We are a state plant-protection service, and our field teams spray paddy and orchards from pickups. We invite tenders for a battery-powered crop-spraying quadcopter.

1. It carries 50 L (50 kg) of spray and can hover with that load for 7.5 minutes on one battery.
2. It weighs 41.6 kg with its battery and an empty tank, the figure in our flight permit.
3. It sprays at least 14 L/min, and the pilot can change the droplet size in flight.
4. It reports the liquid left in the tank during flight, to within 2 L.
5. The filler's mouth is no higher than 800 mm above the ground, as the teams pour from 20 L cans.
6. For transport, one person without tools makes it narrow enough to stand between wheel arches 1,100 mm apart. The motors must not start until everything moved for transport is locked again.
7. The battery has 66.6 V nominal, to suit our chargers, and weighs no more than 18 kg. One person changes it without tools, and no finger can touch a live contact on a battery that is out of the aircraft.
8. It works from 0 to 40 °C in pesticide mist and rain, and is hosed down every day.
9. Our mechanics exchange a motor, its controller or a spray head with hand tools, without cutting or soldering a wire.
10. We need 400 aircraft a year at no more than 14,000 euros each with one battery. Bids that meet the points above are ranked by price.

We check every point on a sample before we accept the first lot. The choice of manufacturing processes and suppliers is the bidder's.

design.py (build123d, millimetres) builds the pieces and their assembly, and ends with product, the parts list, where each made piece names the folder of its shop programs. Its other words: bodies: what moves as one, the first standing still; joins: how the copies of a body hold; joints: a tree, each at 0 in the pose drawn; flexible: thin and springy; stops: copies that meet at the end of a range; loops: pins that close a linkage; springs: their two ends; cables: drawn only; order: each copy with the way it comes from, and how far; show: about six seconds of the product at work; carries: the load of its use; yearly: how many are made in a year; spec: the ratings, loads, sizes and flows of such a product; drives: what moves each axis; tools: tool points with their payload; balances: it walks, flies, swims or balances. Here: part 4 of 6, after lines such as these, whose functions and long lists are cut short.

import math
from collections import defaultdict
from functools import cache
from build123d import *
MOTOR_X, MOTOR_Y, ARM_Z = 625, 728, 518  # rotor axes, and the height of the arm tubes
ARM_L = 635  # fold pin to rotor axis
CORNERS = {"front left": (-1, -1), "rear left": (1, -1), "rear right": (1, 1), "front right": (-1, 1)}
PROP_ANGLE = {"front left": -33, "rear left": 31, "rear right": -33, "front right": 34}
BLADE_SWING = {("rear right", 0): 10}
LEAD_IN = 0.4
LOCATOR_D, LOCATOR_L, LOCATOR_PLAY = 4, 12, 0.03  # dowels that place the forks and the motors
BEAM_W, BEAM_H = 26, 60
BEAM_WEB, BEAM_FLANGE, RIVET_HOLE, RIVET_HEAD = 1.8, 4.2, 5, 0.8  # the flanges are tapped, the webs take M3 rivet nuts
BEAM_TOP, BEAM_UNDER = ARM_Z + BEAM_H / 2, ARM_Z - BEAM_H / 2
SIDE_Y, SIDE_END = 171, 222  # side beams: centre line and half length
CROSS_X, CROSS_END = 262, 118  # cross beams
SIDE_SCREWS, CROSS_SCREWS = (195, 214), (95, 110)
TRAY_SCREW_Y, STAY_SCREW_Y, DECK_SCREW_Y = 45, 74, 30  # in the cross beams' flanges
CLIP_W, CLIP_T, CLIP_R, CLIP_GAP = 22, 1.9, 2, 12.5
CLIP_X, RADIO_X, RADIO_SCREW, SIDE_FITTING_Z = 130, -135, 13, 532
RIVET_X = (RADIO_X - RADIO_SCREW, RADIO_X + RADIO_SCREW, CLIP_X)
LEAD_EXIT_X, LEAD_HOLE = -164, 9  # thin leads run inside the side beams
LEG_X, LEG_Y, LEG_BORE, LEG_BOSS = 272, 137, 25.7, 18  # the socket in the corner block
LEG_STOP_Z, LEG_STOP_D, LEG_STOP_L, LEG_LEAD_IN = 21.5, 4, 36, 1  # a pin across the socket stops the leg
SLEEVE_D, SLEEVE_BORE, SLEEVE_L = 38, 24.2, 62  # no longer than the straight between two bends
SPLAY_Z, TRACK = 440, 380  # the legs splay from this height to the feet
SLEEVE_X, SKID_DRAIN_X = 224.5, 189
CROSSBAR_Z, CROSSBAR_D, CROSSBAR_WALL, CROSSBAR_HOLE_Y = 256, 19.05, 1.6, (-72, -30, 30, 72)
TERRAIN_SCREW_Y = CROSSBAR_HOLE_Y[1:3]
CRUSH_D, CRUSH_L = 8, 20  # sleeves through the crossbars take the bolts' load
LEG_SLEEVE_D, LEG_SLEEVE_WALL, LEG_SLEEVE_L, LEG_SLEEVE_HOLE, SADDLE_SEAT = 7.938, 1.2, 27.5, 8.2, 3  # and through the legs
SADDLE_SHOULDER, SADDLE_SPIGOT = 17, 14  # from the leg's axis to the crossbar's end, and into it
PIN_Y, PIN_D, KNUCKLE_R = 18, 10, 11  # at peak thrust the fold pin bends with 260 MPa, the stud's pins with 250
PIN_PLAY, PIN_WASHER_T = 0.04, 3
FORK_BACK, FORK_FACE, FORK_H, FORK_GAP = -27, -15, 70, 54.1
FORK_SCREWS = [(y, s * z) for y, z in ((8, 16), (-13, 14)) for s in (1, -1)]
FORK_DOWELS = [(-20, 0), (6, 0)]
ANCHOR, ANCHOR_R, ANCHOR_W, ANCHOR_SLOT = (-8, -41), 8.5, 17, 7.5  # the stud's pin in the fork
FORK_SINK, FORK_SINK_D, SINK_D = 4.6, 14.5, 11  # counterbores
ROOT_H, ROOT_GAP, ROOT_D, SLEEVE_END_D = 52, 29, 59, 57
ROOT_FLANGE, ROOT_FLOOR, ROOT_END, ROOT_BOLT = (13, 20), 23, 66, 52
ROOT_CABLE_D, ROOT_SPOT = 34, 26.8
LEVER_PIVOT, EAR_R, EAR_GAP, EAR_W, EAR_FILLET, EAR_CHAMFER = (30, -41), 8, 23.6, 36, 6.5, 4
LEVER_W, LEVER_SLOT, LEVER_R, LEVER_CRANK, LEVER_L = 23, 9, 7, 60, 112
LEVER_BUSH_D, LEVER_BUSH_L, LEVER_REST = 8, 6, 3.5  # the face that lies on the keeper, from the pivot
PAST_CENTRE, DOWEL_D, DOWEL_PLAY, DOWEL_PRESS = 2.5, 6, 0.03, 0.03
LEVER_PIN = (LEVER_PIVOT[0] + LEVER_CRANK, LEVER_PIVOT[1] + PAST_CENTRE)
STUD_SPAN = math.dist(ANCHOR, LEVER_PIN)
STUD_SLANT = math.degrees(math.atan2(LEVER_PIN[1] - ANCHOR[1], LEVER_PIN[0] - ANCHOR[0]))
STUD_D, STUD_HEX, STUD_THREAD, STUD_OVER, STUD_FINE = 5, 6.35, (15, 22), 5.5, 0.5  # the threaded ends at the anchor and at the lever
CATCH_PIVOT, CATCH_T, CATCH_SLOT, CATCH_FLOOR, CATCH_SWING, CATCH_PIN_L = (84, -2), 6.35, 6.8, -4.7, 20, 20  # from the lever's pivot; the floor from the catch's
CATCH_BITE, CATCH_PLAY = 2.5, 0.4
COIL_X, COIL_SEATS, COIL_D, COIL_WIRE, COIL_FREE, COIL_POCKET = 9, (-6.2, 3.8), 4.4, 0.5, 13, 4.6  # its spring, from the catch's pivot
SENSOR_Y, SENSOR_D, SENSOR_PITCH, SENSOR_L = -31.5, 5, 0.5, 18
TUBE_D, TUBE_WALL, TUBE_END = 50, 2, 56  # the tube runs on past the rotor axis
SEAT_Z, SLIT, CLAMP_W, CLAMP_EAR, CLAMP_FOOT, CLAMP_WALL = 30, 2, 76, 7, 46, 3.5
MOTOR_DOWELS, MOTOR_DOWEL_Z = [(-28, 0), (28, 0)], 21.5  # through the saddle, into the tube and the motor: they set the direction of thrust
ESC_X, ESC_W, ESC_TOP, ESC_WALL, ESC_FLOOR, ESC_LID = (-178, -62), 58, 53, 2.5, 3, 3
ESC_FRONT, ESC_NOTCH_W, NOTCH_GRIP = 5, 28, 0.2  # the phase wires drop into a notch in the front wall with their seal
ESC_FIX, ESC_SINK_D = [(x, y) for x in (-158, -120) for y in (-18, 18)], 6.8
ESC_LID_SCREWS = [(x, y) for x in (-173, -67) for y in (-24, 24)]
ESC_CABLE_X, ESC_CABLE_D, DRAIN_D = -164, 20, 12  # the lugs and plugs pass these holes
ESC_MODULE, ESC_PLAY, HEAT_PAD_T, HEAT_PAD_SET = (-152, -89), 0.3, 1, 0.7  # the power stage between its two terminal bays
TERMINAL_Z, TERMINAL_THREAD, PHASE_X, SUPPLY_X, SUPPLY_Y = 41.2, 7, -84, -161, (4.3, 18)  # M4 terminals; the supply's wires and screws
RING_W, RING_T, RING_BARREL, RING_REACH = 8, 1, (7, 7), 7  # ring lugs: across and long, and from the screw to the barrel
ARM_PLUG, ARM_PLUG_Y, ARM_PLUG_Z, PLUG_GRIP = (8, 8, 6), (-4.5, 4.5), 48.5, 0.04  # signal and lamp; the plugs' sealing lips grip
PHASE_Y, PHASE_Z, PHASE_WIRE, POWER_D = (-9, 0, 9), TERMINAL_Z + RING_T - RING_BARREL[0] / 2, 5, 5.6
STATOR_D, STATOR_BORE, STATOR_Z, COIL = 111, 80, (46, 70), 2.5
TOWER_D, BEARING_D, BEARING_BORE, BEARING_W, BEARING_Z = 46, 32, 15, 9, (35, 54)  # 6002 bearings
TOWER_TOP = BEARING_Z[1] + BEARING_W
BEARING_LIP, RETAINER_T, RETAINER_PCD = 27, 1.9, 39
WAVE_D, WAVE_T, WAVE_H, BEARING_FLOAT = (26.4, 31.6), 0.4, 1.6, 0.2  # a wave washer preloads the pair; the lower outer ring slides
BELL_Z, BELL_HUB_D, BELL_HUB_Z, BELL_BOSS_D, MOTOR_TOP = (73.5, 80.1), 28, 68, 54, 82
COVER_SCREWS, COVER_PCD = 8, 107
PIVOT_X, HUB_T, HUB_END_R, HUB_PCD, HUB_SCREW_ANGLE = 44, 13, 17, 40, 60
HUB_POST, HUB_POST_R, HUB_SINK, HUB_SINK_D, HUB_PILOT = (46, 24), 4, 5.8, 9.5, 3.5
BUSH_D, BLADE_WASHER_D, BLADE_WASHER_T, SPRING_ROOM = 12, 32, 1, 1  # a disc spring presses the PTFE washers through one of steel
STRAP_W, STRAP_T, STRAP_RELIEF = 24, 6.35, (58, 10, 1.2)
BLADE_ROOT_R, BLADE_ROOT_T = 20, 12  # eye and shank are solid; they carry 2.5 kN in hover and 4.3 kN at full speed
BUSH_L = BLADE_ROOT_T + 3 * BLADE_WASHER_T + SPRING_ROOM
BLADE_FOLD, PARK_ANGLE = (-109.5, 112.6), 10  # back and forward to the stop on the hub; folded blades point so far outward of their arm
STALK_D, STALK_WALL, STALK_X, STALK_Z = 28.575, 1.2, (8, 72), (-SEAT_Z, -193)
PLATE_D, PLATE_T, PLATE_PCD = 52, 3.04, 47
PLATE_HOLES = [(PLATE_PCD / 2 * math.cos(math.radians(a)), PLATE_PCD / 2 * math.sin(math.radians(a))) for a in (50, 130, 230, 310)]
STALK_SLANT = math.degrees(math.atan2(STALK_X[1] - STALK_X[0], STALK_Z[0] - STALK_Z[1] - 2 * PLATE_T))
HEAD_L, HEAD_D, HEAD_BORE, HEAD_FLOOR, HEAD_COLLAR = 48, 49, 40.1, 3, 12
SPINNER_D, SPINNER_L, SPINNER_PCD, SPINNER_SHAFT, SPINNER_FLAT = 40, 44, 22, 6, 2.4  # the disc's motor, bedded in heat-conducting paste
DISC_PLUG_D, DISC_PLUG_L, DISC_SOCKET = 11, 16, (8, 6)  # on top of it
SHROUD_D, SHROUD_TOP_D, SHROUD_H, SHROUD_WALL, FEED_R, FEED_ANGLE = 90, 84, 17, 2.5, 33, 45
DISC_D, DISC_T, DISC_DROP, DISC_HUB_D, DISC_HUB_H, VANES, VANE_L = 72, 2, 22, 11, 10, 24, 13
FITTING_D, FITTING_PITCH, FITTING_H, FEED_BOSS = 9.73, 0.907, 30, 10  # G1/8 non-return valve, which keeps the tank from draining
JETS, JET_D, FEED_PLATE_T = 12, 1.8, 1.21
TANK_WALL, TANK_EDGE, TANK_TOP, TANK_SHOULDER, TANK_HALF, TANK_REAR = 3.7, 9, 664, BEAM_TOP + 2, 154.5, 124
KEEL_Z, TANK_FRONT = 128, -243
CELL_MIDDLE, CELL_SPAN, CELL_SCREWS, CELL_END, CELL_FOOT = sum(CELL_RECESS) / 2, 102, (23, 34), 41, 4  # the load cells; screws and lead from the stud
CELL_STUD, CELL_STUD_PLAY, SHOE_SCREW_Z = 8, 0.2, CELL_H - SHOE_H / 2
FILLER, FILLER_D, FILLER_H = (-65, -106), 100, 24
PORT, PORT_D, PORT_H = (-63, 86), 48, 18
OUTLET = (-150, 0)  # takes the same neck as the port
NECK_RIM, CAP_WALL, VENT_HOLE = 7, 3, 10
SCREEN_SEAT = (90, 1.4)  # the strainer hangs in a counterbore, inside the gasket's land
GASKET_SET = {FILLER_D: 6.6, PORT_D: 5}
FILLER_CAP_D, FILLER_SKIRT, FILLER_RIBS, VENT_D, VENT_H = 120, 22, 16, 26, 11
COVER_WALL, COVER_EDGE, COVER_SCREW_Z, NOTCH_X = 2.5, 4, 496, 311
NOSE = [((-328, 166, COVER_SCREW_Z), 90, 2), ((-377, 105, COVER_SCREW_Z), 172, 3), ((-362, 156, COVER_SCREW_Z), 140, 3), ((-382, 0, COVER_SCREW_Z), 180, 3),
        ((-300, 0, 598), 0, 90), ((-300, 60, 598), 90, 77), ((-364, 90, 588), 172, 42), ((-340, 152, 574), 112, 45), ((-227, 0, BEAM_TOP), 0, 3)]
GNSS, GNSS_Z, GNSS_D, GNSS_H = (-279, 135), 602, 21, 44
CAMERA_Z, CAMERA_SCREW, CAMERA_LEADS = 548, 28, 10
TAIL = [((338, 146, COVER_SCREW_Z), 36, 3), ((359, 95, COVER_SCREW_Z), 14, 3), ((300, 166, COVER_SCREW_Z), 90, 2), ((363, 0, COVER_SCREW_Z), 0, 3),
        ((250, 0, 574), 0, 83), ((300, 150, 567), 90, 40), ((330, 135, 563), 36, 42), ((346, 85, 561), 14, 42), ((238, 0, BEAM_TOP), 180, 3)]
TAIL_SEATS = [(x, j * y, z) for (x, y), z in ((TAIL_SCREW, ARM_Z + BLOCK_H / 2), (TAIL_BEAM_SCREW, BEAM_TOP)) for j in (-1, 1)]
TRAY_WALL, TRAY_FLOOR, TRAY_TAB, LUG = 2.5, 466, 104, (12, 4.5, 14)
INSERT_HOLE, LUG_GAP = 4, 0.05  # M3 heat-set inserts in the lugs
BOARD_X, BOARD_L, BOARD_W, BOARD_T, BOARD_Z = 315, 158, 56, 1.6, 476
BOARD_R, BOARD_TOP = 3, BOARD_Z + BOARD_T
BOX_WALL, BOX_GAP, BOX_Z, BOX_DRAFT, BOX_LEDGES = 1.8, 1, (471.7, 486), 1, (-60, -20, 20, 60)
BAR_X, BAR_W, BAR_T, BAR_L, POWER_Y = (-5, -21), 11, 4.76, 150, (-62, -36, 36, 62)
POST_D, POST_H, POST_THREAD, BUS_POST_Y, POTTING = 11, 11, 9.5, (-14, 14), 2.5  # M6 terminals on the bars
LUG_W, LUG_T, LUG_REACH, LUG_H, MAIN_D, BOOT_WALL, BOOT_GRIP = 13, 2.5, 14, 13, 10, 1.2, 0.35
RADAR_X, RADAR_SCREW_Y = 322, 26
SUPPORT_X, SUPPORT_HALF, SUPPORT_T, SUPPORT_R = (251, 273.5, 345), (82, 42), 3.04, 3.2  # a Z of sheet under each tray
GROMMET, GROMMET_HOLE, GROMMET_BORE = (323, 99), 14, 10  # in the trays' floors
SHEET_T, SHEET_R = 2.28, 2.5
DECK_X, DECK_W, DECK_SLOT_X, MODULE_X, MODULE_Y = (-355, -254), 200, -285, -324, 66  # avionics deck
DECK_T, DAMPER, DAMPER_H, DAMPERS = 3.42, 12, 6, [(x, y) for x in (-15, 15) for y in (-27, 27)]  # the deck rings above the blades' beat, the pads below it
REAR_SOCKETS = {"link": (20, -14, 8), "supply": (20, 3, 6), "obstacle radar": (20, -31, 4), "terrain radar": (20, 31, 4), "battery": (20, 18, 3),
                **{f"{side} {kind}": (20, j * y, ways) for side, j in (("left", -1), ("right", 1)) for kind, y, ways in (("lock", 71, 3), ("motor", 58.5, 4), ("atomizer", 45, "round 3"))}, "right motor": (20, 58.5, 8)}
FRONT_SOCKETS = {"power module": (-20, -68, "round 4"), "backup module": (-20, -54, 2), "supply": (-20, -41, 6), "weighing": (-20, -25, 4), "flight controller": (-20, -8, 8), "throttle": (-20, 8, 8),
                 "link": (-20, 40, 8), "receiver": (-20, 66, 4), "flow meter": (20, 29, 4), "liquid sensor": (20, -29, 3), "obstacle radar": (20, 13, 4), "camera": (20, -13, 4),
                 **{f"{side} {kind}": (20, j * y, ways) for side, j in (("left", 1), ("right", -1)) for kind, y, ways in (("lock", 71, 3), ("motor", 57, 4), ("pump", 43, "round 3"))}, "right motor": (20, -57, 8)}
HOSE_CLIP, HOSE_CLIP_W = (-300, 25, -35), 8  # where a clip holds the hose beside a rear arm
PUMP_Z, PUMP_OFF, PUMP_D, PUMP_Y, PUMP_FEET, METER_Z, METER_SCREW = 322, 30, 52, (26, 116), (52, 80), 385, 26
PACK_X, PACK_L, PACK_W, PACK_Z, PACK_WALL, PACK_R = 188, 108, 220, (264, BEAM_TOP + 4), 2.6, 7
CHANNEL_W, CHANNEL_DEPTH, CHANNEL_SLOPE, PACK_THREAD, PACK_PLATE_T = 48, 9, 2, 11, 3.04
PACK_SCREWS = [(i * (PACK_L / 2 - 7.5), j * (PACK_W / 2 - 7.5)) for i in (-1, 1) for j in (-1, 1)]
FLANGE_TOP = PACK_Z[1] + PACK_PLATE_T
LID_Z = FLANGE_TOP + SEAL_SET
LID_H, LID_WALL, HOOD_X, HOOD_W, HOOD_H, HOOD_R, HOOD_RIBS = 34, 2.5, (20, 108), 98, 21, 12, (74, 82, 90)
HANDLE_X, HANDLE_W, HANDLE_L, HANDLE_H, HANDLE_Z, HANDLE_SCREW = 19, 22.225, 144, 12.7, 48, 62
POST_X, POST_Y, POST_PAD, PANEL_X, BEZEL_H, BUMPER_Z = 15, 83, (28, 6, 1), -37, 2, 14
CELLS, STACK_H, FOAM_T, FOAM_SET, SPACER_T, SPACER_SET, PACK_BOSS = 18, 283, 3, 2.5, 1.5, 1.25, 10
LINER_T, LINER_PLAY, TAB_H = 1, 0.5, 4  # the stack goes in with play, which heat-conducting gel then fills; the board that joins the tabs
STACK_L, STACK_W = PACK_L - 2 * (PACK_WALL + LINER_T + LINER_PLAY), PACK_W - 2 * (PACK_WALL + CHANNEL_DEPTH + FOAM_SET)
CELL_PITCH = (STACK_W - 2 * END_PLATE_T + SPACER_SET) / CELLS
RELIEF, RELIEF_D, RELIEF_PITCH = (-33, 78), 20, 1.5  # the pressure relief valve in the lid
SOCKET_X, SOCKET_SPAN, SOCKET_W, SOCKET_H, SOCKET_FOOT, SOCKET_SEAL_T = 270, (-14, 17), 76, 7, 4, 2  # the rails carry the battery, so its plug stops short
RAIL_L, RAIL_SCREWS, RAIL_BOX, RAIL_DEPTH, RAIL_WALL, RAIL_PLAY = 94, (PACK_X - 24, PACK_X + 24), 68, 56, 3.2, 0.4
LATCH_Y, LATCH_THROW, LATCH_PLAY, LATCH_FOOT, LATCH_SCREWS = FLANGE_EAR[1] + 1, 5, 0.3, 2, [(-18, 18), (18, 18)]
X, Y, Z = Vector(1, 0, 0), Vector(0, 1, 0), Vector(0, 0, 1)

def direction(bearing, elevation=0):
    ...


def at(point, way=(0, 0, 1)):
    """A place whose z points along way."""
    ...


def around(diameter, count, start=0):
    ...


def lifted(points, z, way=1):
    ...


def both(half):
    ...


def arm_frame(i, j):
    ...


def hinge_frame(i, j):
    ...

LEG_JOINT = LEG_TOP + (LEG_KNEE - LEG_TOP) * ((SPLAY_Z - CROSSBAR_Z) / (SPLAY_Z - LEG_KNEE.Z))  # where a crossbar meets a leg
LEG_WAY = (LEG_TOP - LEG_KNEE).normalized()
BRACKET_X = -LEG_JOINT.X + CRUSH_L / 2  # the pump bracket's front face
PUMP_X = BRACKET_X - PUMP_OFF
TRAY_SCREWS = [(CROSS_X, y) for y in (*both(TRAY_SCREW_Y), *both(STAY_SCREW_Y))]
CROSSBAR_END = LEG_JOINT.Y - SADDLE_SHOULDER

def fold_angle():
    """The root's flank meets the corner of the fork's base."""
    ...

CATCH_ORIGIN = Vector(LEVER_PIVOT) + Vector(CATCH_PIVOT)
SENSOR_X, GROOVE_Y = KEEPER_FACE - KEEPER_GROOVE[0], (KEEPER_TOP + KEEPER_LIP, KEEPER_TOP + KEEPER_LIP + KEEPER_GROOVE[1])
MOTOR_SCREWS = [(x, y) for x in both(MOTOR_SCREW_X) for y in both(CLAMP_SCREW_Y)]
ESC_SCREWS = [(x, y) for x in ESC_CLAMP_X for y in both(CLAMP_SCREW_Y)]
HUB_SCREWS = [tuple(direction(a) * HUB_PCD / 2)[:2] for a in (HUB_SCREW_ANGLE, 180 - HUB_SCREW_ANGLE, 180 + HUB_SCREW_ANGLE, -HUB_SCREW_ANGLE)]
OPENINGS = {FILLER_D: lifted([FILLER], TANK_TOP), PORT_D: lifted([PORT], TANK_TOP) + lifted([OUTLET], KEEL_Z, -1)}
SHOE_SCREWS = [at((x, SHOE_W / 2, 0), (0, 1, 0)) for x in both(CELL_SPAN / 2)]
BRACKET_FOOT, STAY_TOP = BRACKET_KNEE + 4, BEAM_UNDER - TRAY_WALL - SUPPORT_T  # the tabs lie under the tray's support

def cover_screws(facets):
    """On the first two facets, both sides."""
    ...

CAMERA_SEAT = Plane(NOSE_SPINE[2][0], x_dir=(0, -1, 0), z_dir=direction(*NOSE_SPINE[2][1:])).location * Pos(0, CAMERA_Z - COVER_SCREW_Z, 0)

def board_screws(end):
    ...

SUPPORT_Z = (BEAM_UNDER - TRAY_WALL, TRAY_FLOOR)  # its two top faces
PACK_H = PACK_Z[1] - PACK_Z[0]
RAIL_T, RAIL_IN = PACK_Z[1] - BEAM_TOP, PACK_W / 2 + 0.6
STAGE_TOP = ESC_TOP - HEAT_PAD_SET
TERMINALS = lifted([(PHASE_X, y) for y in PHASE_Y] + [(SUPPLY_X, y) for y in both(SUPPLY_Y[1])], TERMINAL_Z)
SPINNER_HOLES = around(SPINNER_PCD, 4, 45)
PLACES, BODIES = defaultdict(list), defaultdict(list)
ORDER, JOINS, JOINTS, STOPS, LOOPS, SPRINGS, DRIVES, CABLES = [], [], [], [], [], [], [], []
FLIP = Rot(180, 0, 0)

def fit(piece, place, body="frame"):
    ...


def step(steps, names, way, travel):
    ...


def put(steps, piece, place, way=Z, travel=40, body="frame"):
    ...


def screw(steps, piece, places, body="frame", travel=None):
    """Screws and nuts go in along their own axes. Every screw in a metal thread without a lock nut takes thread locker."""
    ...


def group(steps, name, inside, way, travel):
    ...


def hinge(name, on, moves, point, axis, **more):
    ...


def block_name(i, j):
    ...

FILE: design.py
def fit_frame():
    for i in (-1, 1):
        steps = ORDER if i < 0 else []
        beam = put(steps, "Cross beam", Pos(i * CROSS_X, 0, ARM_Z) * Rot(0, 0, 90 - 90 * i))
        for j, side in ((-1, "left"), (1, "right")):
            block = put(steps, f"Corner block {side}", Pos(i * CROSS_X, j * SIDE_Y, ARM_Z) * Rot(0, 90 - 90 * i, 0), Y * j)
            JOINS.extend([[block, beam, "glue"], [block, f"Side beam {side}-1", "glue"]])
        screw(steps, "Cap screw M5x14", [at((i * (CROSS_X + BEAM_W / 2), j * y, ARM_Z), X * i) for y in CROSS_SCREWS for j in (-1, 1)])
        if i < 0:
            put(ORDER, "Side beam left", Pos(0, -SIDE_Y, ARM_Z), X, 45)
            put(ORDER, "Side beam right", Pos(0, SIDE_Y, ARM_Z), X, 45)
        else:
            group(ORDER, "rear beam", steps, X, 45)
    screw(ORDER, "Cap screw M5x14", [at((i * x, j * (SIDE_Y + BEAM_W / 2), ARM_Z), Y * j) for x in SIDE_SCREWS for i, j in CORNERS.values()])


def fit_landing_gear():
    gear, bars = [], {}
    for i in (-1, 1):
        bars[i] = []
        bar = put(bars[i], "Crossbar", Pos(i * LEG_JOINT.X, 0, CROSSBAR_Z))
        JOINS.extend([put(bars[i], "Crush sleeve", at((i * LEG_JOINT.X - CRUSH_L / 2, y, CROSSBAR_Z), X), X, 25), bar, "press"] for y in CROSSBAR_HOLE_Y)
        for j in (-1, 1):
            place = Plane((i * LEG_JOINT.X, j * CROSSBAR_END, CROSSBAR_Z), x_dir=Vector(i * LEG_WAY.X, 0, LEG_WAY.Z), z_dir=Y * j).location
            end = []
            JOINS.append([saddle := put(end, "Crossbar saddle", place), bar, "glue"])
            JOINS.append([put(end, "Flanged insert M5", place * Pos(0, 0, -SADDLE_SPIGOT) * FLIP, Y * -j, 15), saddle, "press"])  # melted in
            group(bars[i], f"saddle {i} {j}", end, Y * j, 20)
    for j in (1, -1):
        side = []
        skid = put(side, "Skid", Rot(0, 0, 90 - 90 * j))
        for x in both(SLEEVE_X):
            side.append({"put": [sleeve := fit("Foot sleeve", at((x, j * TRACK / 2, SLEEVE_D / 2), X))], "along": skid})
            JOINS.append([sleeve, skid, "press"])
        group(gear, f"skid {j}", side, Y * j, 30)
        for i in (-1, 1) if j > 0 else ():
            group(gear, f"crossbar {i}", bars[i], -Y, 30)
        seats = [at((i * LEG_JOINT.X, j * (CROSSBAR_END + SADDLE_SEAT), CROSSBAR_Z), Y * j) for i in (-1, 1)]
        JOINS.extend([put(gear, "Leg sleeve", seat, Y * j, 30), skid, "glue"] for seat in seats)
        screw(gear, "Washer M5", [seat * Pos(0, 0, LEG_SLEEVE_L) for seat in seats])
        screw(gear, "Cap screw M5x45", [seat * Pos(0, 0, LEG_SLEEVE_L + 1) for seat in seats])
    for i, j in CORNERS.values():
        stop = put(ORDER, "Leg stop", Plane((i * (LEG_X + LEG_BOSS), j * LEG_Y, ARM_Z + LEG_STOP_Z), x_dir=Z, z_dir=X * i).location, X * i)
        JOINS.append([stop, block_name(i, j), "press"])
    group(ORDER, "landing gear", gear, -Z, 70)
    screw(ORDER, "Cap screw M5x40", [at((i * (LEG_X + LEG_BOSS), j * LEG_Y, ARM_Z), X * i) for i, j in CORNERS.values()])


def fit_motor(corner, base):
    """Built aside; base is the arm's frame."""
    arm, rotor, steps, bell_steps = f"{corner} arm", f"{corner} rotor", [], []
    spun = Pos(base.position) * Rot(0, 0, PROP_ANGLE[corner])
    housing = put(steps, "Motor base", base, body=arm)
    JOINS.append([stator := put(steps, "Stator", base, body=arm), housing, "glue"])
    for z in BEARING_Z:
        step(steps, [fit("Bearing outer ring", base * Pos(0, 0, z), arm), fit("Bearing inner ring", base * Pos(0, 0, z), rotor)], Z, 40)
        if z == BEARING_Z[0]:
            put(steps, "Wave washer", base * Pos(0, 0, z + BEARING_W), body=arm)
            put(steps, "Bearing spacer", base * Pos(0, 0, z + BEARING_W + WAVE_H), body=arm)
            put(steps, "Inner spacer", base * Pos(0, 0, z + BEARING_W), body=rotor)
    put(steps, "Bearing cover", base * Pos(0, 0, TOWER_TOP), body=arm)
    screw(steps, "Button screw M3x8", [base * p for p in lifted(around(RETAINER_PCD, 3), TOWER_TOP + RETAINER_T)], arm)
    bell = put(bell_steps, "Rotor bell", spun, body=rotor)
    JOINS.append([shaft := put(bell_steps, "Motor shaft", spun, Z, 60, rotor), bell, "press"])
    JOINS.append([ring := put(bell_steps, "Magnet ring", spun, -Z, 50, rotor), bell, "glue"])
    put(bell_steps, "Cooling cover", spun * Pos(0, 0, BELL_Z[1]), body=rotor)
    screw(bell_steps, "Button screw M3x8", [spun * p for p in lifted(around(COVER_PCD, COVER_SCREWS, 180 / COVER_SCREWS), MOTOR_TOP)], rotor)
    group(steps, f"{corner} bell", bell_steps, Z, 50)
    JOINS.append([put(steps, "Circlip", spun * Pos(0, 0, BEARING_Z[0] - 1.1), -Z, 10, rotor), shaft, "snap"])
    JOINS.extend([name, shaft, "press"] for name in BODIES[rotor] if name.startswith("Bearing inner ring"))
    hinge(rotor, arm, rotor, base.position, Z)
    DRIVES.append({"joint": rotor, "by": [stator, ring], "rated": 13.0, "peak": 25, "speed": 19800, "brake": False})
    return steps


def fit_controller(corner, steps, frame):
    """The motor comes last, with seal and lugs on its wires, and leaves the same way; the loom stays in the arm."""
    arm, base = f"{corner} arm", frame.location
    housing = put(steps, "Controller housing", base, body=arm)
    screw(steps, "Countersunk screw M3x8", [base * p for p in lifted(ESC_FIX, SEAT_Z + ESC_FLOOR)], arm, 30)
    JOINS.append([put(steps, "Harness bush", base * Pos(ESC_CABLE_X, 0, SEAT_Z + ESC_FLOOR), body=arm), housing, "press"])
    stage = put(steps, "Power stage", base, body=arm)
    for j in (-1, 1):
        put(steps, "Supply lug", base * Pos(SUPPLY_X, j * SUPPLY_Y[1], TERMINAL_Z) * Rot(0, 0, -90 * j), body=arm)
    JOINS.extend([put(steps, "Arm plug", base * Pos(ESC_MODULE[0], y, ARM_PLUG_Z), -frame.x_dir, 6, arm), stage, "press"] for y in ARM_PLUG_Y)
    group(steps, f"{corner} motor", fit_motor(corner, base), Z, 30)
    screw(steps, "Cap screw M5x45", [base * p for p in lifted(MOTOR_SCREWS, -SLIT / 2 - CLAMP_EAR, -1)], arm)
    JOINS.append([put(steps, "Phase seal", base * Plane.YZ.offset(ESC_X[1] - ESC_FRONT).location, body=arm), housing, "press"])
    step(steps, [fit("Phase lug", base * Pos(PHASE_X, y, TERMINAL_Z), arm) for y in PHASE_Y], Z, 30)
    screw(steps, "Button screw M4x6", [base * Pos(0, 0, RING_T) * p for p in TERMINALS], arm, 20)
    JOINS.append([put(steps, "Heat pad", base * Pos(sum(ESC_MODULE) / 2, 0, STAGE_TOP), body=arm), stage, "glue"])
    return put(steps, "Controller lid", base, body=arm)


def fit_lock(corner, steps, plane, keeper):
    arm, lever, stud, hook, base = f"{corner} arm", f"{corner} lever", f"{corner} stud", f"{corner} catch", plane.location
    along, pivot = direction(STUD_SLANT), base * Pos(CATCH_ORIGIN)
    parts = []
    handle = put(parts, "Lock lever", base * Pos(*LEVER_PIVOT), body=lever)
    for way in (1, -1):
        seat = base * at((*LEVER_PIVOT, way * (LEVER_W / 2 - LEAD_IN - LEVER_BUSH_L)), Z * way)
        JOINS.append([put(parts, "Lever bush", seat, plane.z_dir * way, 10, lever), handle, "press"])
    put(parts, "Lever pin", base * Pos(*LEVER_PIN) * Rot(0, 0, STUD_SLANT), plane.z_dir, 25, stud)
    put(parts, "Lock stud", base * at(Vector(ANCHOR) - along * STUD_OVER, along), plane.from_local_coords(-along) - plane.origin, 20, stud)
    seats = [pivot * at((COIL_X, y, 0), Y) for y in COIL_SEATS]
    coil = put(parts, "Catch spring", seats[0], plane.y_dir, 20, lever)
    catch = put(parts, "Lock catch", pivot, plane.y_dir, 25, hook)
    JOINS.append([put(parts, "Catch pin", pivot * Pos(0, 0, -CATCH_PIN_L / 2), plane.z_dir, 25, lever), handle, "press"])
    steps.extend([{"group": f"{corner} lock", "steps": parts}, {"put": [f"@{corner} lock"], "path": [tuple(plane.x_dir * (CATCH_BITE + 0.2) - plane.y_dir * (CATCH_PLAY - 0.05)), tuple(plane.y_dir * -30)]}])
    for way in (1, -1):
        dowel = put(steps, "Lever dowel", base * at((*LEVER_PIVOT, way * (EAR_W / 2 - 12)), (0, 0, way)), plane.z_dir * way, 14, arm)
        JOINS.append([dowel, BODIES[arm][0], "press"])
    hinge(f"{corner} lock", arm, lever, plane.from_local_coords(LEVER_PIVOT), -plane.z_dir, range=[0, LEVER_SWING], holds_by=[catch, keeper])
    hinge(f"{corner} stud", lever, stud, plane.from_local_coords(LEVER_PIN), plane.z_dir)
    hinge(hook, lever, hook, pivot.position, -plane.z_dir, range=[0, CATCH_SWING])
    STOPS.extend({"joint": hook, "at": end, "between": [catch, handle]} for end in (0, CATCH_SWING))
    SPRINGS.append({"copy": coil, "from": [lever, tuple(seats[0].position)], "to": [hook, tuple(seats[1].position)]})
    LOOPS.append({"between": [stud, "frame"], "at": tuple(plane.from_local_coords(ANCHOR)), "axis": tuple(plane.z_dir)})
    return handle, plane.from_local_coords(along) - plane.origin


def lever_swing():
    """How far the lever has turned when the arm is folded."""
    anchor = Vector(0, PIN_Y) + (Vector(ANCHOR) - Vector(0, PIN_Y)).rotate(Axis.Z, -fold_angle()) - Vector(LEVER_PIVOT)
    crank = math.hypot(LEVER_CRANK, PAST_CENTRE)
    corner = math.acos((anchor.length ** 2 + crank ** 2 - STUD_SPAN ** 2) / (2 * anchor.length * crank))
    return 360 - math.degrees(math.atan2(anchor.Y, anchor.X) + corner - math.atan2(PAST_CENTRE, LEVER_CRANK))


LEVER_SWING = math.floor(10 * lever_swing()) / 10


def fit_arm(corner, i, j):
    arm, frame, plane = f"{corner} arm", arm_frame(i, j), hinge_frame(i, j)
    base, root_place, steps = frame.location, plane.location, []
    up = 1 if plane.z_dir.Z > 0 else -1
    for y, z in FORK_DOWELS:
        JOINS.append([put(ORDER, "Locating dowel", root_place * at((FORK_BACK - LOCATOR_L / 2, y, z), X), plane.x_dir, 10), block_name(i, j), "press"])
    fork = put(ORDER, "Hinge fork", root_place, plane.x_dir)
    screw(ORDER, "Button screw M8x25", [root_place * at((FORK_FACE - FORK_SINK, y, z), X) for y, z in FORK_SCREWS], travel=45)
    put(ORDER, "Anchor pin", root_place * Pos(*ANCHOR) * Rot(0, 0, STUD_SLANT), plane.z_dir * up, 40, f"{corner} stud")
    root = put(steps, "Arm root", root_place, body=arm)
    JOINS.append([tube := put(steps, "Arm tube", base, plane.x_dir, 50, arm), root, "glue"])
    screw(steps, "Cap screw M4x60", [root_place * at((ROOT_BOLT, 0, up * ROOT_SPOT), Z * up)], arm)
    screw(steps, "Lock nut M4", [root_place * at((ROOT_BOLT, 0, -up * ROOT_SPOT), Z * -up)], arm, 12)
    washers = [put(steps, "Hinge washer", root_place * at((0, PIN_Y, way * ROOT_H / 2), Z * way), plane.z_dir * way, 10, arm) for way in (-up, up)]
    JOINS.extend([washer, root, "glue"] for washer in washers)
    # Drawn up to 4 kN, the fork's ears hold the folded arm with 16 N m; its weight and 0.5 g on the road ask 11
    hinge(f"{corner} fold", "frame", arm, plane.from_local_coords((0, PIN_Y)), plane.z_dir, range=[-0.1, round(fold_angle(), 1)], holds_by=[washers[0], fork])
    ring = []
    JOINS.append([keeper := put(ring, "Lock keeper", root_place, body=arm), tube, "glue"])  # it cures with the shut lever and its catch as the gauge
    put(ring, "Lock sensor", root_place * at((SENSOR_X, SENSOR_Y, 0), X), -plane.x_dir, 12, arm)
    group(steps, f"{corner} keeper", ring, plane.x_dir, ARM_L)
    handle, way_in = fit_lock(corner, steps, plane, keeper)
    STOPS.extend([{"joint": f"{corner} lock", "at": 0, "between": [handle, keeper]}, {"joint": f"{corner} lock", "at": LEVER_SWING, "between": [root, fork]}])

    if i > 0:
        x, y, z = HOSE_CLIP
        JOINS.append([put(steps, "Hose clip", base * Plane((x, 0, 0), x_dir=(0, -j * y, z), z_dir=X).location, frame.x_dir, 370, arm), tube, "clamp"])
    for kind in ("Motor", "Controller"):
        saddle, clamp = put(steps, f"{kind} saddle", base, body=arm), put(steps, f"{kind} clamp", base * FLIP, -Z, body=arm)
        JOINS.extend([[saddle, tube, "clamp"], [clamp, tube, "clamp"]])
        if kind == "Motor":
            JOINS.extend([put(steps, "Locating dowel", base * p, Z, 12, arm), saddle, "press"] for p in lifted(MOTOR_DOWELS, MOTOR_DOWEL_Z))
    screw(steps, "Cap screw M5x16", [base * p for p in lifted(ESC_SCREWS, -SLIT / 2 - CLAMP_EAR, -1)], arm)
    lid = fit_controller(corner, steps, frame)
    JOINS.append([put(steps, "Status window", base * Pos(0, 0, ESC_TOP + ESC_LID), body=arm), lid, "glue"])
    screw(steps, "Button screw M3x8", [base * p for p in lifted(ESC_LID_SCREWS, ESC_TOP + ESC_LID)], arm)
    light, tip = [], base * at((TUBE_END, 0, 0), X)
    JOINS.append([lens := put(light, "Lamp lens", tip, body=arm), tube, "glue"])
    JOINS.append([put(light, "Lamp", tip, -frame.x_dir, 10, arm), lens, "glue"])
    group(steps, f"{corner} lamp", light, frame.x_dir, 15)

    # The stud comes run 17 into the lever's pin. Thirteen turns of its hexagon enter the anchor by 10.4, leave 10.5 in the lever's pin and draw the arm home
    group(ORDER, arm, steps, way_in, 50)
    pin = root_place * at((0, PIN_Y, up * FORK_H / 2), Z * up)
    put(ORDER, "Hinge pin", pin, plane.z_dir * up, 75)
    put(ORDER, "Heavy washer M6", pin * at((0, 0, -FORK_H), -Z), plane.z_dir * -up, 10)
    screw(ORDER, "Button screw M6x16", [pin * at((0, 0, -FORK_H - PIN_WASHER_T), -Z)])


def fit_atomizer(corner, base, j):
    arm, disc, steps, stalk_steps = f"{corner} arm", f"{corner} disc", [], []
    top, foot = base * Pos(STALK_X[0], 0, STALK_Z[0] - PLATE_T), base * Pos(STALK_X[1], 0, STALK_Z[1])
    stalk = put(stalk_steps, "Stalk", base * Pos(sum(STALK_X) / 2, 0, sum(STALK_Z) / 2) * Rot(0, -STALK_SLANT, 0), body=arm)
    for place, way in ((top, Z), (foot, -Z)):
        JOINS.append([put(stalk_steps, "Stalk plate", place, way, body=arm), stalk, "weld"])
    clamp = next(name for name in BODIES[arm] if name.startswith("Motor clamp"))
    JOINS.append([put(ORDER, "Cable bush", base * at((STALK_X[0], 0, -SEAT_Z), -Z), -Z, 10, arm), clamp, "press"])
    group(ORDER, f"{corner} stalk", stalk_steps, -Z, 20)
    screw(ORDER, "Cap screw M3x8", [top * p for p in lifted(PLATE_HOLES, 0, -1)], arm)
    under = foot * Pos(0, 0, -HEAD_L) * Rot(0, 0, -j * FEED_ANGLE)
    face = under * Pos(0, 0, HEAD_FLOOR)
    put(steps, "Atomizer housing", foot, body=arm)
    step(steps, motor := [fit("Disc motor", face, arm), fit("Disc motor rotor", face, disc)], Z, 90)
    feed = []
    shroud = put(feed, "Atomizer shroud", under, body=arm)
    JOINS.append([put(feed, "Feed plate", under * Pos(0, 0, -FEED_BOSS - FEED_PLATE_T), -Z, 20, arm), shroud, "glue"])
    put(feed, "Non-return valve", under * Pos(FEED_R, 0, 0), Z, 10, arm)
    group(steps, f"{corner} shroud", feed, -Z, 40)
    screw(steps, "Cap screw M3x10", [under * p for p in lifted(SPINNER_HOLES, -SHROUD_WALL, -1)], arm)
    put(steps, "Atomizer disc", under * Pos(0, 0, -DISC_DROP), -Z, 25, disc)
    screw(steps, "Lock nut M5", [under * at((0, 0, -DISC_DROP - DISC_T), -Z)], disc)
    JOINS.append([put(steps, "Atomizer plug", face * Pos(0, 0, SPINNER_L), Z, 10, arm), motor[0], "press"])  # its lead draws 40 out of the stalk
    group(ORDER, f"{corner} atomizer", steps, -Z, 25)
    for place in lifted(PLATE_HOLES, PLATE_T):
        screw(ORDER, "Cap screw M3x10", [foot * place], arm)
    hinge(disc, arm, disc, face.position, Z)
    DRIVES.append({"joint": disc, "by": motor, "rated": 0.3, "peak": 0.4, "speed": 84000, "brake": False})


def fit_propeller(corner, i, j):
    rotor, steps = f"{corner} rotor", []
    base = Pos(i * MOTOR_X, j * MOTOR_Y, ARM_Z + MOTOR_TOP) * Rot(0, 0, PROP_ANGLE[corner])
    hub = put(steps, "Propeller hub", base, body=rotor)
    for k in (0, 1):
        name, swing = f"{corner} blade {k + 1}", BLADE_SWING.get((corner, k), 0)
        pivot = base * Rot(0, 0, 180 * k) * Pos(PIVOT_X, 0, HUB_T)
        put(steps, "Blade bush", pivot, body=rotor)
        put(steps, "Blade washer", pivot, body=rotor)
        hand, seat, shots = "clockwise" if i == j else "anticlockwise", pivot * Pos(0, 0, BLADE_WASHER_T + BLADE_ROOT_T / 2) * Rot(0, 0, swing), []
        core = put(shots, f"Blade core {hand}", seat, body=name)
        JOINS.append([blade := put(shots, f"Blade {hand}", seat, body=name), core, "overmould"])
        group(steps, name, shots, Z, 40)
        washer = put(steps, "Blade washer", pivot * Pos(0, 0, BLADE_WASHER_T + BLADE_ROOT_T), body=rotor)
        put(steps, "Pressure washer", pivot * Pos(0, 0, 2 * BLADE_WASHER_T + BLADE_ROOT_T), body=rotor)
        put(steps, "Disc spring", pivot * Pos(0, 0, BUSH_L - SPRING_ROOM), body=rotor)
        ends = sorted(-i * j * end - swing for end in BLADE_FOLD)
        hinge(name, rotor, name, pivot.position, Z, range=ends, holds_by=[washer, blade])
        STOPS.extend({"joint": name, "at": end, "between": [blade, hub]} for end in ends)
    put(steps, "Blade strap", base * Pos(0, 0, HUB_T + BUSH_L), body=rotor)
    screw(steps, "Cap screw M8x35", [base * p for p in lifted([(x, 0) for x in both(PIVOT_X)], HUB_T + BUSH_L + STRAP_T)], rotor)
    group(ORDER, f"{corner} propeller", steps, Z, 20)
    screw(ORDER, "Cap screw M5x14", [base * p for p in lifted(HUB_SCREWS, HUB_T - HUB_SINK)], rotor, 25)


def fit_board(bay, end, place):
    """Bars, posts and sockets are soldered to the bare board on a hot plate; it is tested, and only then boxed and potted."""
    steps, bench, sockets = [], [], []
    box = put(steps, "Board box", place)
    board = put(bench, "Front board" if end < 0 else "Rear board", place * Pos(0, 0, BOARD_Z))
    if end > 0:
        bars = [put(bench, "Bus bar", place * Pos(x, 0, BOARD_TOP)) for x in BAR_X]
        for bar, x, y in zip(bars, BAR_X, BUS_POST_Y):
            JOINS.extend([[bar, board, "solder"], [put(bench, "Terminal post", place * Pos(x, y, BOARD_TOP + BAR_T)), bar, "solder"]])
        for y in POWER_Y:
            seat = place * Pos(sum(BAR_X) / 2, y, BOARD_TOP + BAR_T)
            sockets.append((socket := put(bench, "Power socket", seat), seat))
            JOINS.extend([socket, bar, "solder"] for bar in bars)
    group(steps, f"{board} soldered", bench, Z, 20)
    steps.append({"put": [resin := fit("Board potting" if end < 0 else "Bus potting", place)], "in_place": "poured"})
    JOINS.extend([[resin, board, "glue"], [resin, box, "glue"]])
    group(bay, f"{board} potted", steps, Z, 30)
    return sockets


def fit_bays():
    for end, name in ((-1, "Nose"), (1, "Tail")):
        steps, turn = [], Rot(0, 0, 90 - 90 * end)
        pan = put(steps, f"{name} tray", Location())
        JOINS.extend([put(steps, "Grommet", Pos(end * GROMMET[0], y, TRAY_FLOOR)), pan, "snap"] for y in both(GROMMET[1]))
        for place in cover_screws(NOSE if end < 0 else TAIL):  # melted in
            JOINS.append([put(steps, "Insert M3", place * Pos(0, 0, -COVER_WALL - LUG_GAP), Plane(place).z_dir, 8), pan, "press"])
        put(steps, "Tray support", turn, -Z)
        put(steps, "Obstacle radar", turn * Pos(RADAR_X, 0, TRAY_FLOOR - SUPPORT_T), -Z)
        screw(steps, "Button screw M4x10", lifted([(end * RADAR_X, y) for y in both(RADAR_SCREW_Y)], TRAY_FLOOR + TRAY_WALL))
        sockets = fit_board(steps, end, turn * Pos(BOARD_X, 0, 0))
        screw(steps, "Tapping screw 2.9x9.5", lifted(board_screws(end), BOX_Z[1]))
        group(ORDER, f"{name} bay", steps, X * end, 60)
        seats = [(end * x, y) for x, y in TRAY_SCREWS if end > 0 or abs(y) < STAY_SCREW_Y]  # in the nose the outer pair comes with the pump bracket
        screw(ORDER, "Button screw M4x10", lifted(seats, SUPPORT_Z[0] - SUPPORT_T, -1))
        for socket, place in sockets:  # the plugs hold by their sprung contacts and pull off
            JOINS.append([put(ORDER, "Power plug", place), socket, "press"])
    steps = []
    deck = put(steps, "Avionics deck", Pos(0, 0, BEAM_TOP))
    for piece, y in (("Power module", MODULE_Y), ("Receiver", -MODULE_Y)):
        JOINS.append([put(steps, piece, Pos(MODULE_X, y, BEAM_TOP + DECK_T)), deck, "glue"])
    dampers = [put(steps, "Damper", Pos(MODULE_X + x, y, BEAM_TOP + DECK_T)) for x, y in DAMPERS]
    controller = put(steps, "Flight controller", Pos(MODULE_X, 0, BEAM_TOP + DECK_T + DAMPER_H))
    JOINS.extend([damper, other, "glue"] for damper in dampers for other in (deck, controller))
    JOINS.append([put(steps, "Weighing module", Pos(MODULE_X, 0, BEAM_TOP) * FLIP, -Z), deck, "glue"])
    JOINS.append([put(steps, "Backup module", Pos(MODULE_X, MODULE_Y, BEAM_TOP) * FLIP, -Z), deck, "glue"])
    group(ORDER, "avionics", steps, Z, 40)
    screw(ORDER, "Button screw M4x10", lifted([(-CROSS_X, y) for y in both(DECK_SCREW_Y)], BEAM_TOP + DECK_T))
    put(ORDER, "Battery socket", Pos(SOCKET_X, 0, BEAM_TOP))
    screw(ORDER, "Button screw M4x10", lifted([(CROSS_X, y) for y in both(DECK_SCREW_Y)], BEAM_TOP + SOCKET_FOOT), travel=14)
    for x, y in zip(BAR_X, BUS_POST_Y):  # the socket's leads are bolted on, so a worn socket is changed alone
        place = Pos(BOARD_X + x, y, BOARD_TOP + BAR_T + POST_H) * Rot(0, 0, -math.copysign(90, y))
        lug = put(ORDER, "Cable lug", place, Z, 20)
        screw(ORDER, "Button screw M6x10", [place * Pos(0, 0, LUG_T)])
        JOINS.append([put(ORDER, "Terminal boot", place, Z, 25), lug, "press"])

def fit_pumps():
    steps, back = [], BRACKET_X + SHEET_T
    put(steps, "Pump bracket", Pos(BRACKET_X, 0, 0))
    for j, side in ((-1, "left"), (1, "right")):
        place, name = Plane((PUMP_X, j * PUMP_Y[0], PUMP_Z), x_dir=X, z_dir=Y * j).location, f"{side} pump"
        step(steps, unit := [fit("Pump", place), fit("Pump rotor", place, name)], Y * j, 20)
        screw(steps, "Button screw M4x8", [at((back, j * y, PUMP_Z), X) for y in PUMP_FEET])
        if j < 0:
            tee = put(steps, "Pump tee", Plane((PUMP_X, 0, PUMP_Z), x_dir=Z, z_dir=Y).location, Y, 15)
        JOINS.append([tee, unit[0], "press"])
        hinge(name, "frame", name, place.position, Y * j)
        DRIVES.append({"joint": name, "by": unit, "rated": 0.1, "peak": 0.25, "speed": 18000, "brake": False})
    put(steps, "Flow meter", Plane((BRACKET_X, 0, METER_Z), x_dir=Y, z_dir=-X).location, -X)
    screw(steps, "Button screw M4x8", [at((back, y, METER_Z), X) for y in both(METER_SCREW)])
    group(ORDER, "pumps", steps, X, 120)
    screw(ORDER, "Button screw M4x12", lifted([(-CROSS_X, y) for y in both(STAY_SCREW_Y)], STAY_TOP - SHEET_T, -1))
    screw(ORDER, "Cap screw M4x30", [at((back, y, CROSSBAR_Z), X) for y in CROSSBAR_HOLE_Y], travel=150)
    screw(ORDER, "Lock nut M4", [at((BRACKET_X - CRUSH_L, y, CROSSBAR_Z), -X) for y in CROSSBAR_HOLE_Y], travel=12)
    put(ORDER, "Terrain radar", Pos(LEG_JOINT.X, 0, CROSSBAR_Z), -Z)
    screw(ORDER, "Cap screw M4x25", [at((LEG_JOINT.X + CRUSH_L / 2, y, CROSSBAR_Z), X) for y in TERRAIN_SCREW_Y])


def fit_latch(steps, place):
    step(steps, latch := [fit("Latch bolt", place, "latch bolt"), fit("Latch housing", place)], Z, 20)
    screw(steps, "Button screw M4x12", [place * p for p in lifted(LATCH_SCREWS, LATCH_FOOT)])
    screw(steps, "Lock nut M4", [place * p for p in lifted(LATCH_SCREWS, -RAIL_T, -1)], travel=RAIL_DEPTH + 5)
    JOINTS.append({"name": "battery latch", "type": "slide", "on": "frame", "moves": "latch bolt", "at": tuple(place.position), "axis": tuple(Plane(place).y_dir), "range": [0, LATCH_THROW]})
    STOPS.extend({"joint": "battery latch", "at": end, "between": latch} for end in (0, LATCH_THROW))


def fit_beam_parts():
    for j in (-1, 1):
        turn, web, beam = Rot(0, 0, 90 - 90 * j), j * (SIDE_Y + BEAM_W / 2), f"Side beam {'right' if j > 0 else 'left'}-1"
        face = web + j * RIVET_HEAD
        JOINS.extend([put(ORDER, "Rivet nut M3", at((x, web, SIDE_FITTING_Z), Y * j), Y * j, 12), beam, "crimp"] for x in RIVET_X)
        JOINS.append([put(ORDER, "Lead bush", Pos(CELL_MIDDLE, j * SIDE_Y, BEAM_TOP), Z, 10), beam, "press"])
        JOINS.append([put(ORDER, "Wide bush", Pos(LEAD_EXIT_X, j * SIDE_Y, BEAM_UNDER) * FLIP, -Z, 10), beam, "press"])
        for i in (-1, 1):
            place = Pos(CELL_MIDDLE + i * CELL_SPAN / 2, j * SIDE_Y, BEAM_TOP) * Rot(0, 0, 90 + 90 * i)
            put(ORDER, "Load cell", place)
            screw(ORDER, "Button screw M4x10", [place * p for p in lifted([(x, 0) for x in CELL_SCREWS], CELL_FOOT)])
        steps, place = [], Pos(PACK_X, 0, BEAM_TOP) * turn
        put(steps, "Battery rail", place)
        if j < 0:
            fit_latch(steps, place * Pos(0, LATCH_Y, RAIL_T))
        group(ORDER, f"rail {j}", steps, Z, 70)
        seats = [(x, j * SIDE_Y) for x in RAIL_SCREWS]
        screw(ORDER, "Washer M4", lifted(seats, PACK_Z[1]))
        screw(ORDER, "Button screw M4x10", lifted(seats, PACK_Z[1] + 0.8))
        put(ORDER, "Cable clip", Pos(CLIP_X, face, ARM_Z) * turn, Y * j)
        screw(ORDER, "Button screw M3x12", [at((CLIP_X, face + j * CLIP_T, SIDE_FITTING_Z), Y * j)])
        put(ORDER, "Radio antenna", Plane((RADIO_X, face, SIDE_FITTING_Z), x_dir=X * -j, z_dir=Y * j).location, Y * j)
        screw(ORDER, "Button screw M3x12", [at((RADIO_X + x, face + 3 * j, SIDE_FITTING_Z), Y * j) for x in both(RADIO_SCREW)])


def fit_covers():
    steps = []
    put(steps, "Nose cover", Location())
    put(steps, "Camera", CAMERA_SEAT, Plane(CAMERA_SEAT).z_dir)
    screw(steps, "Button screw M3x8", [CAMERA_SEAT * at((x, 0, -COVER_WALL), -Z) for x in both(CAMERA_SCREW)])
    for y in both(GNSS[1]):
        put(steps, "Satellite antenna", Pos(GNSS[0], y, GNSS_Z))
        screw(steps, "Thin nut M8", [at((GNSS[0], y, GNSS_Z - COVER_WALL), -Z)])
    group(ORDER, "nose", steps, Z, 100)
    cover = put(ORDER, "Tail cover", Location(), Z, 100)
    JOINS.append([put(ORDER, "Socket seal", Pos(SOCKET_X, 0, BEAM_TOP + COVER_WALL)), cover, "glue"])
    seats = [at((x, y, z + COVER_WALL)) for x, y, z in TAIL_SEATS]
    screw(ORDER, "Cap screw M3x8", seats[:2], travel=40)
    screw(ORDER, "Button screw M3x6", seats[2:], travel=40)
    screw(ORDER, "Button screw M3x6", cover_screws(NOSE) + cover_screws(TAIL))


def fit_tank():
    steps = []
    tank = put(steps, "Tank", Location())
    for piece, d in (("Filler neck", FILLER_D), ("Port neck", PORT_D)):
        JOINS.extend([put(steps, piece, place, Plane(place).z_dir), tank, "weld"] for place in OPENINGS[d])
    shoes = [Pos(CELL_MIDDLE, j * SIDE_Y, BEAM_TOP + SHOE_SCREW_Z) * Rot(0, 0, 90 - 90 * j) for j in (-1, 1)]
    JOINS.extend([put(steps, "Tank shoe", place, Plane(place).y_dir, 30), tank, "weld"] for place in shoes)  # in a jig that has the studs
    put(steps, "Outlet elbow", Pos(*OUTLET, KEEL_Z - PORT_H), -Z, 45)
    put(steps, "Filler screen", Pos(*FILLER, TANK_TOP + FILLER_H - SCREEN_SEAT[1]), Z, 90)
    for name, centre, d, h in (("Filler", FILLER, FILLER_D, FILLER_H), ("Port", PORT, PORT_D, PORT_H)):
        lid, top = [], Pos(*centre, TANK_TOP + h + GASKET_SET[d])
        screw_cap = put(lid, f"{name} cap", top)
        JOINS.append([put(lid, f"{name} gasket", top * FLIP, -Z, 30), screw_cap, "press"])
        if d == FILLER_D:
            JOINS.append([put(lid, "Vent valve", top * Pos(0, 0, VENT_H + CAP_WALL), Z, 10), screw_cap, "snap"])
        group(steps, f"{name} cap", lid, Z, 30)
    group(ORDER, "tank", steps, Z, 540)
    screw(ORDER, "Button screw M4x20", [place * p for place in shoes for p in SHOE_SCREWS])


def fit_battery():
    steps, cell_steps, top_steps, body = [], [], [], "battery"
    low, top, middle = Pos(PACK_X, 0, PACK_Z[0]), Pos(PACK_X, 0, LID_Z), PACK_Z[0] + (STACK_H + FOAM_T) / 2
    case = put(steps, "Battery case", low, body=body)
    JOINS.append([base := put(steps, "Battery base", low * Pos(0, 0, -PACK_PLATE_T), -Z, body=body), case, "glue"])  # the adhesive seals
    screw(steps, "Button screw M4x12", [low * p for p in lifted(PACK_SCREWS, -PACK_PLATE_T, -1)], body)
    JOINS.append([floor := put(steps, "Cell pad", low, Z, 300, body), base, "glue"])
    JOINS.append([cells := put(cell_steps, "Cell stack", low, body=body), floor, "glue"])
    spacers = [Plane((PACK_X, (k - CELLS / 2) * CELL_PITCH - SPACER_T / 2, middle - TAB_H / 2), x_dir=Z, z_dir=Y).location for k in range(1, CELLS)]
    step(cell_steps, names := [fit("Cell spacer", place, body) for place in spacers], X, STACK_L + 5)
    JOINS.extend([name, cells, "glue"] for name in names)
    for i in (-1, 1):
        for piece, way, half in (("Cell liner", X * i, STACK_L / 2), ("Cell end pad", Y * i, STACK_W / 2)):
            place = Plane(Vector(PACK_X, 0, middle) + way * half, x_dir=Z, z_dir=way).location
            JOINS.append([put(cell_steps, piece, place, way, 10, body), cells, "glue"])
    JOINS.append([put(cell_steps, "Battery manager", low * Pos(0, 0, STACK_H), body=body), cells, "glue"])
    group(steps, "cells", cell_steps, Z, 300)
    JOINS.append([flange := put(steps, "Battery flange", low * Pos(0, 0, PACK_H), body=body), case, "glue"])
    JOINS.append([put(steps, "Lid gasket", Pos(PACK_X, 0, FLANGE_TOP), body=body), flange, "glue"])
    lid = put(top_steps, "Battery lid", top, body=body)
    put(top_steps, "Battery handle", top * Pos(HANDLE_X, 0, HANDLE_Z), body=body)
    screw(top_steps, "Cap screw M5x10", [top * p for p in lifted([(HANDLE_X, y) for y in both(HANDLE_SCREW)], HANDLE_Z - LID_WALL, -1)], body)
    put(top_steps, "Battery plug", Pos(SOCKET_X, 0, LID_Z), -Z, body=body)
    screw(top_steps, "Button screw M4x8", lifted([(SOCKET_X, y) for y in both(DECK_SCREW_Y)], LID_Z + HOOD_H), body)  # both pairs of screws take thread sealant
    JOINS.append([put(top_steps, "Battery button", top * Pos(PANEL_X, 0, LID_H + BEZEL_H), body=body), lid, "glue"])
    put(top_steps, "Relief valve", top * Pos(*RELIEF, LID_H), body=body)
    screw(top_steps, "Panel nut M20", [top * at((*RELIEF, LID_H - LID_WALL), -Z)], body)
    for j in (-1, 1):
        side = Plane((PACK_X, j * (PACK_W / 2 - BUMPER_Z * math.tan(math.radians(1.5))), LID_Z + BUMPER_Z), x_dir=X, z_dir=direction(90 * j, 1.5))
        JOINS.append([put(top_steps, "Battery bumper", side.location, side.z_dir, body=body), lid, "glue"])
        JOINS.append([put(top_steps, "Post pad", top * Pos(POST_X, j * POST_Y, HANDLE_Z + HANDLE_H), body=body), lid, "glue"])
    group(steps, "battery lid", top_steps, Z, 30)
    screw(steps, "Cap screw M4x16", [top * p for p in lifted(PACK_SCREWS, LID_WALL)], body, 50)
    group(ORDER, "battery", steps, Z, 340)
    ORDER[-1]["aside"] = {"Latch bolt-1": (0, -LATCH_THROW, 0)}
    JOINTS.append({"name": "battery lift", "type": "slide", "on": "frame", "moves": body, "at": (PACK_X, 0, PACK_Z[1]), "axis": (0, 0, 1), "range": [0, 300], "comes_out": True,
                   "after": {"battery latch": LATCH_THROW}, "holds_by": ["Latch bolt-1", flange]})
    STOPS.append({"joint": "battery lift", "at": 0, "between": [flange, "Battery rail-1"]})


def lay_out():
    fit_frame()
    fit_landing_gear()
    fit_bays()
    fit_pumps()
    for corner, (i, j) in CORNERS.items():
        fit_arm(corner, i, j)
        if i > 0:
            fit_atomizer(corner, arm_frame(i, j).location, j)
    fit_beam_parts()
    fit_covers()
    fit_tank()
    fit_battery()
    for corner, (i, j) in CORNERS.items():
        fit_propeller(corner, i, j)


def copies(piece, shape):
    return [place * shape for place in PLACES[piece]]


RED, DARK, HOSE = "#b3261e rubber", "black rubber", "#202224 plastic"
LINK_D, SIGNAL_D, LEAD_D, COAX_D, BRAID_T = 6, 4, 3, 2.5, 3
BEND = 3.1  # in diameters
DUCT_Z = BEAM_UNDER - CLIP_GAP / 2
EAR_Z = (ANCHOR_W + ROOT_GAP) / 4  # between the fork's ears and the root's cheeks


def on(body, points, plane=Plane.XY):
    return [(body, plane.from_local_coords(p)) for p in points]


def cable(d, finish, corners):
    """Straight between its corners, each a body and a point, and bent round them."""
    ways = [(b - a).normalized() for (_, a), (_, b) in zip(corners, corners[1:])]
    through = [(*corners[0], ways[0])]
    for (body, p), into, out in zip(corners[1:], ways, ways[1:]):
        lead = BEND * d * math.tan(math.radians(into.get_angle(out) / 2))
        through += [(body, p - into * lead, into), (body, p + out * lead, out)]
    through.append((*corners[-1], ways[-1]))
    CABLES.append({"d": d, "finish": finish, "through": [[body, tuple(p), tuple(way)] for body, p, way in through]})


def corner_of(i, j, *points):
    """Points of the rear right corner, mirrored to another."""
    return on("frame", [(i * x, j * y, z) for x, y, z in points])


def down_to(end, socket, height):
    x, y, _ = (FRONT_SOCKETS if end < 0 else REAR_SOCKETS)[socket]
    return corner_of(end, end, (BOARD_X + x, y, height), (BOARD_X + x, y, BOARD_TOP + 5))


def up_through(end, j, dx, dy, socket):
    """From below, through a tray's grommet to the board."""
    x, y = GROMMET[0] + dx, GROMMET[1] + dy
    return corner_of(end, j, (x, y, 440), (x, y, 505)) + down_to(end, socket, 505)


def slack(corner, z, swing):
    """A snake in the arm's tube, which pays out 45 mm as the arm folds."""
    return on(f"{corner} arm", [(ESC_CABLE_X - 48 - 42 * k, swing * (-1) ** k, z) for k in range(7)], arm_frame(*CORNERS[corner]))


def past_hinge(corner, up, inner):
    """Out of the arm's root and over or under the stud's anchor."""
    plane = hinge_frame(*CORNERS[corner])
    s = up if plane.z_dir.Z > 0 else -up
    y, x, turn = (5, 0, -37) if inner else (-5.5, 6, -44)
    z = (EAR_Z + 0.4) * s
    return on(f"{corner} arm", [(120, y, 7 * s), (x, y, 9 * s)], plane) + on("frame", [(x, turn, z), (-28, turn - 15, z)], plane)


def lay_arm(corner, i, j):
    arm, frame, side = f"{corner} arm", arm_frame(i, j), corner.split()[1]
    plugs, rise, (lamp, signal) = ESC_MODULE[0] - ARM_PLUG[0] / 2, ESC_CABLE_X - 4.5, ARM_PLUG_Y
    for y in PHASE_Y:
        cable(PHASE_WIRE, DARK, on(arm, [(PHASE_X + RING_REACH + 1, y, PHASE_Z), (-54, y, PHASE_Z), (-48, y, STATOR_Z[0] - COIL - 2)], frame))
    cable(LEAD_D, DARK, on(arm, [(plugs, lamp, ARM_PLUG_Z), (rise, lamp, ARM_PLUG_Z), (rise, lamp, 8), (TUBE_END - 6, 0, 8)], frame))  # lamp
    for up, colour, bar in ((1, RED, BAR_X[0]), (-1, DARK, BAR_X[1])):
        y = up * SUPPLY_Y[0]  # plus is the terminal at +y on every power stage
        way = on(arm, [(SUPPLY_X, y, TERMINAL_Z), (SUPPLY_X, y, 7 * up - 3)], frame) + slack(corner, 7 * up - 3, 15) + past_hinge(corner, up, False)
        last, plug, top = way[-1][1], POWER_Y[3 if i > 0 else 2], BOARD_TOP + BAR_T + 31
        if i > 0:
            way += corner_of(1, j, (BOARD_X + bar, 100, top + 19), (BOARD_X + bar, plug, top + 19))
        else:
            duct = DUCT_Z - 0.6 + POWER_D / 2 * up
            way += corner_of(-1, j, (-last.X, abs(last.Y), duct - 11), (255, 163, duct), (-255, 163, duct))
            way += corner_of(1, j, (298 - 3 * up, 150, duct - 4), (299 - 3 * up, 146, top + 26), (BOARD_X + bar, plug, top + 26))
        cable(POWER_D, colour, way + corner_of(1, j, (BOARD_X + bar, plug, top)))
    way = on(arm, [(plugs, signal, ARM_PLUG_Z), (rise, signal, ARM_PLUG_Z), (rise, signal, 12)], frame) + slack(corner, 12, 14) + past_hinge(corner, 1, True)
    cable(SIGNAL_D, DARK, way + corner_of(i, j, (326, 105, 518)) + down_to(i, f"{side} motor", 518))
    plane = hinge_frame(i, j)
    s = -i if plane.z_dir.Z < 0 else i
    loop = [(SENSOR_X - SENSOR_L, SENSOR_Y, 0), (3, SENSOR_Y, 0), (3, -12, 0), (70, -12, 0), (70, 8, 0), (8, 8, 0)]  # under the lever, then slack in the root
    way = on(arm, loop, plane) + on("frame", [(FORK_FACE + 3.5, 8, 0), (FORK_FACE + 3.5, -20, EAR_Z * s), (FORK_FACE + 3.5, -34, EAR_Z * s)], plane)
    cable(LEAD_D, DARK, way + corner_of(i, j, (295, 150, ARM_Z + 7), (326, 112, 510)) + down_to(i, f"{side} lock", 510))
    if i > 0:
        motor = STALK_Z[1] - HEAD_L + HEAD_FLOOR + SPINNER_L + DISC_PLUG_L
        way = on(arm, [(STALK_X[1], 0, motor), (STALK_X[1], 0, motor + 4), (STALK_X[0], 0, STALK_Z[0] - 10), (STALK_X[0], 0, -3), (ESC_CABLE_X, 0, -3)], frame)
        way += slack(corner, -3, 14) + past_hinge(corner, -1, True)
        cable(SIGNAL_D, DARK, way + corner_of(1, j, (334, 105, 505)) + down_to(1, f"{side} atomizer", 505))
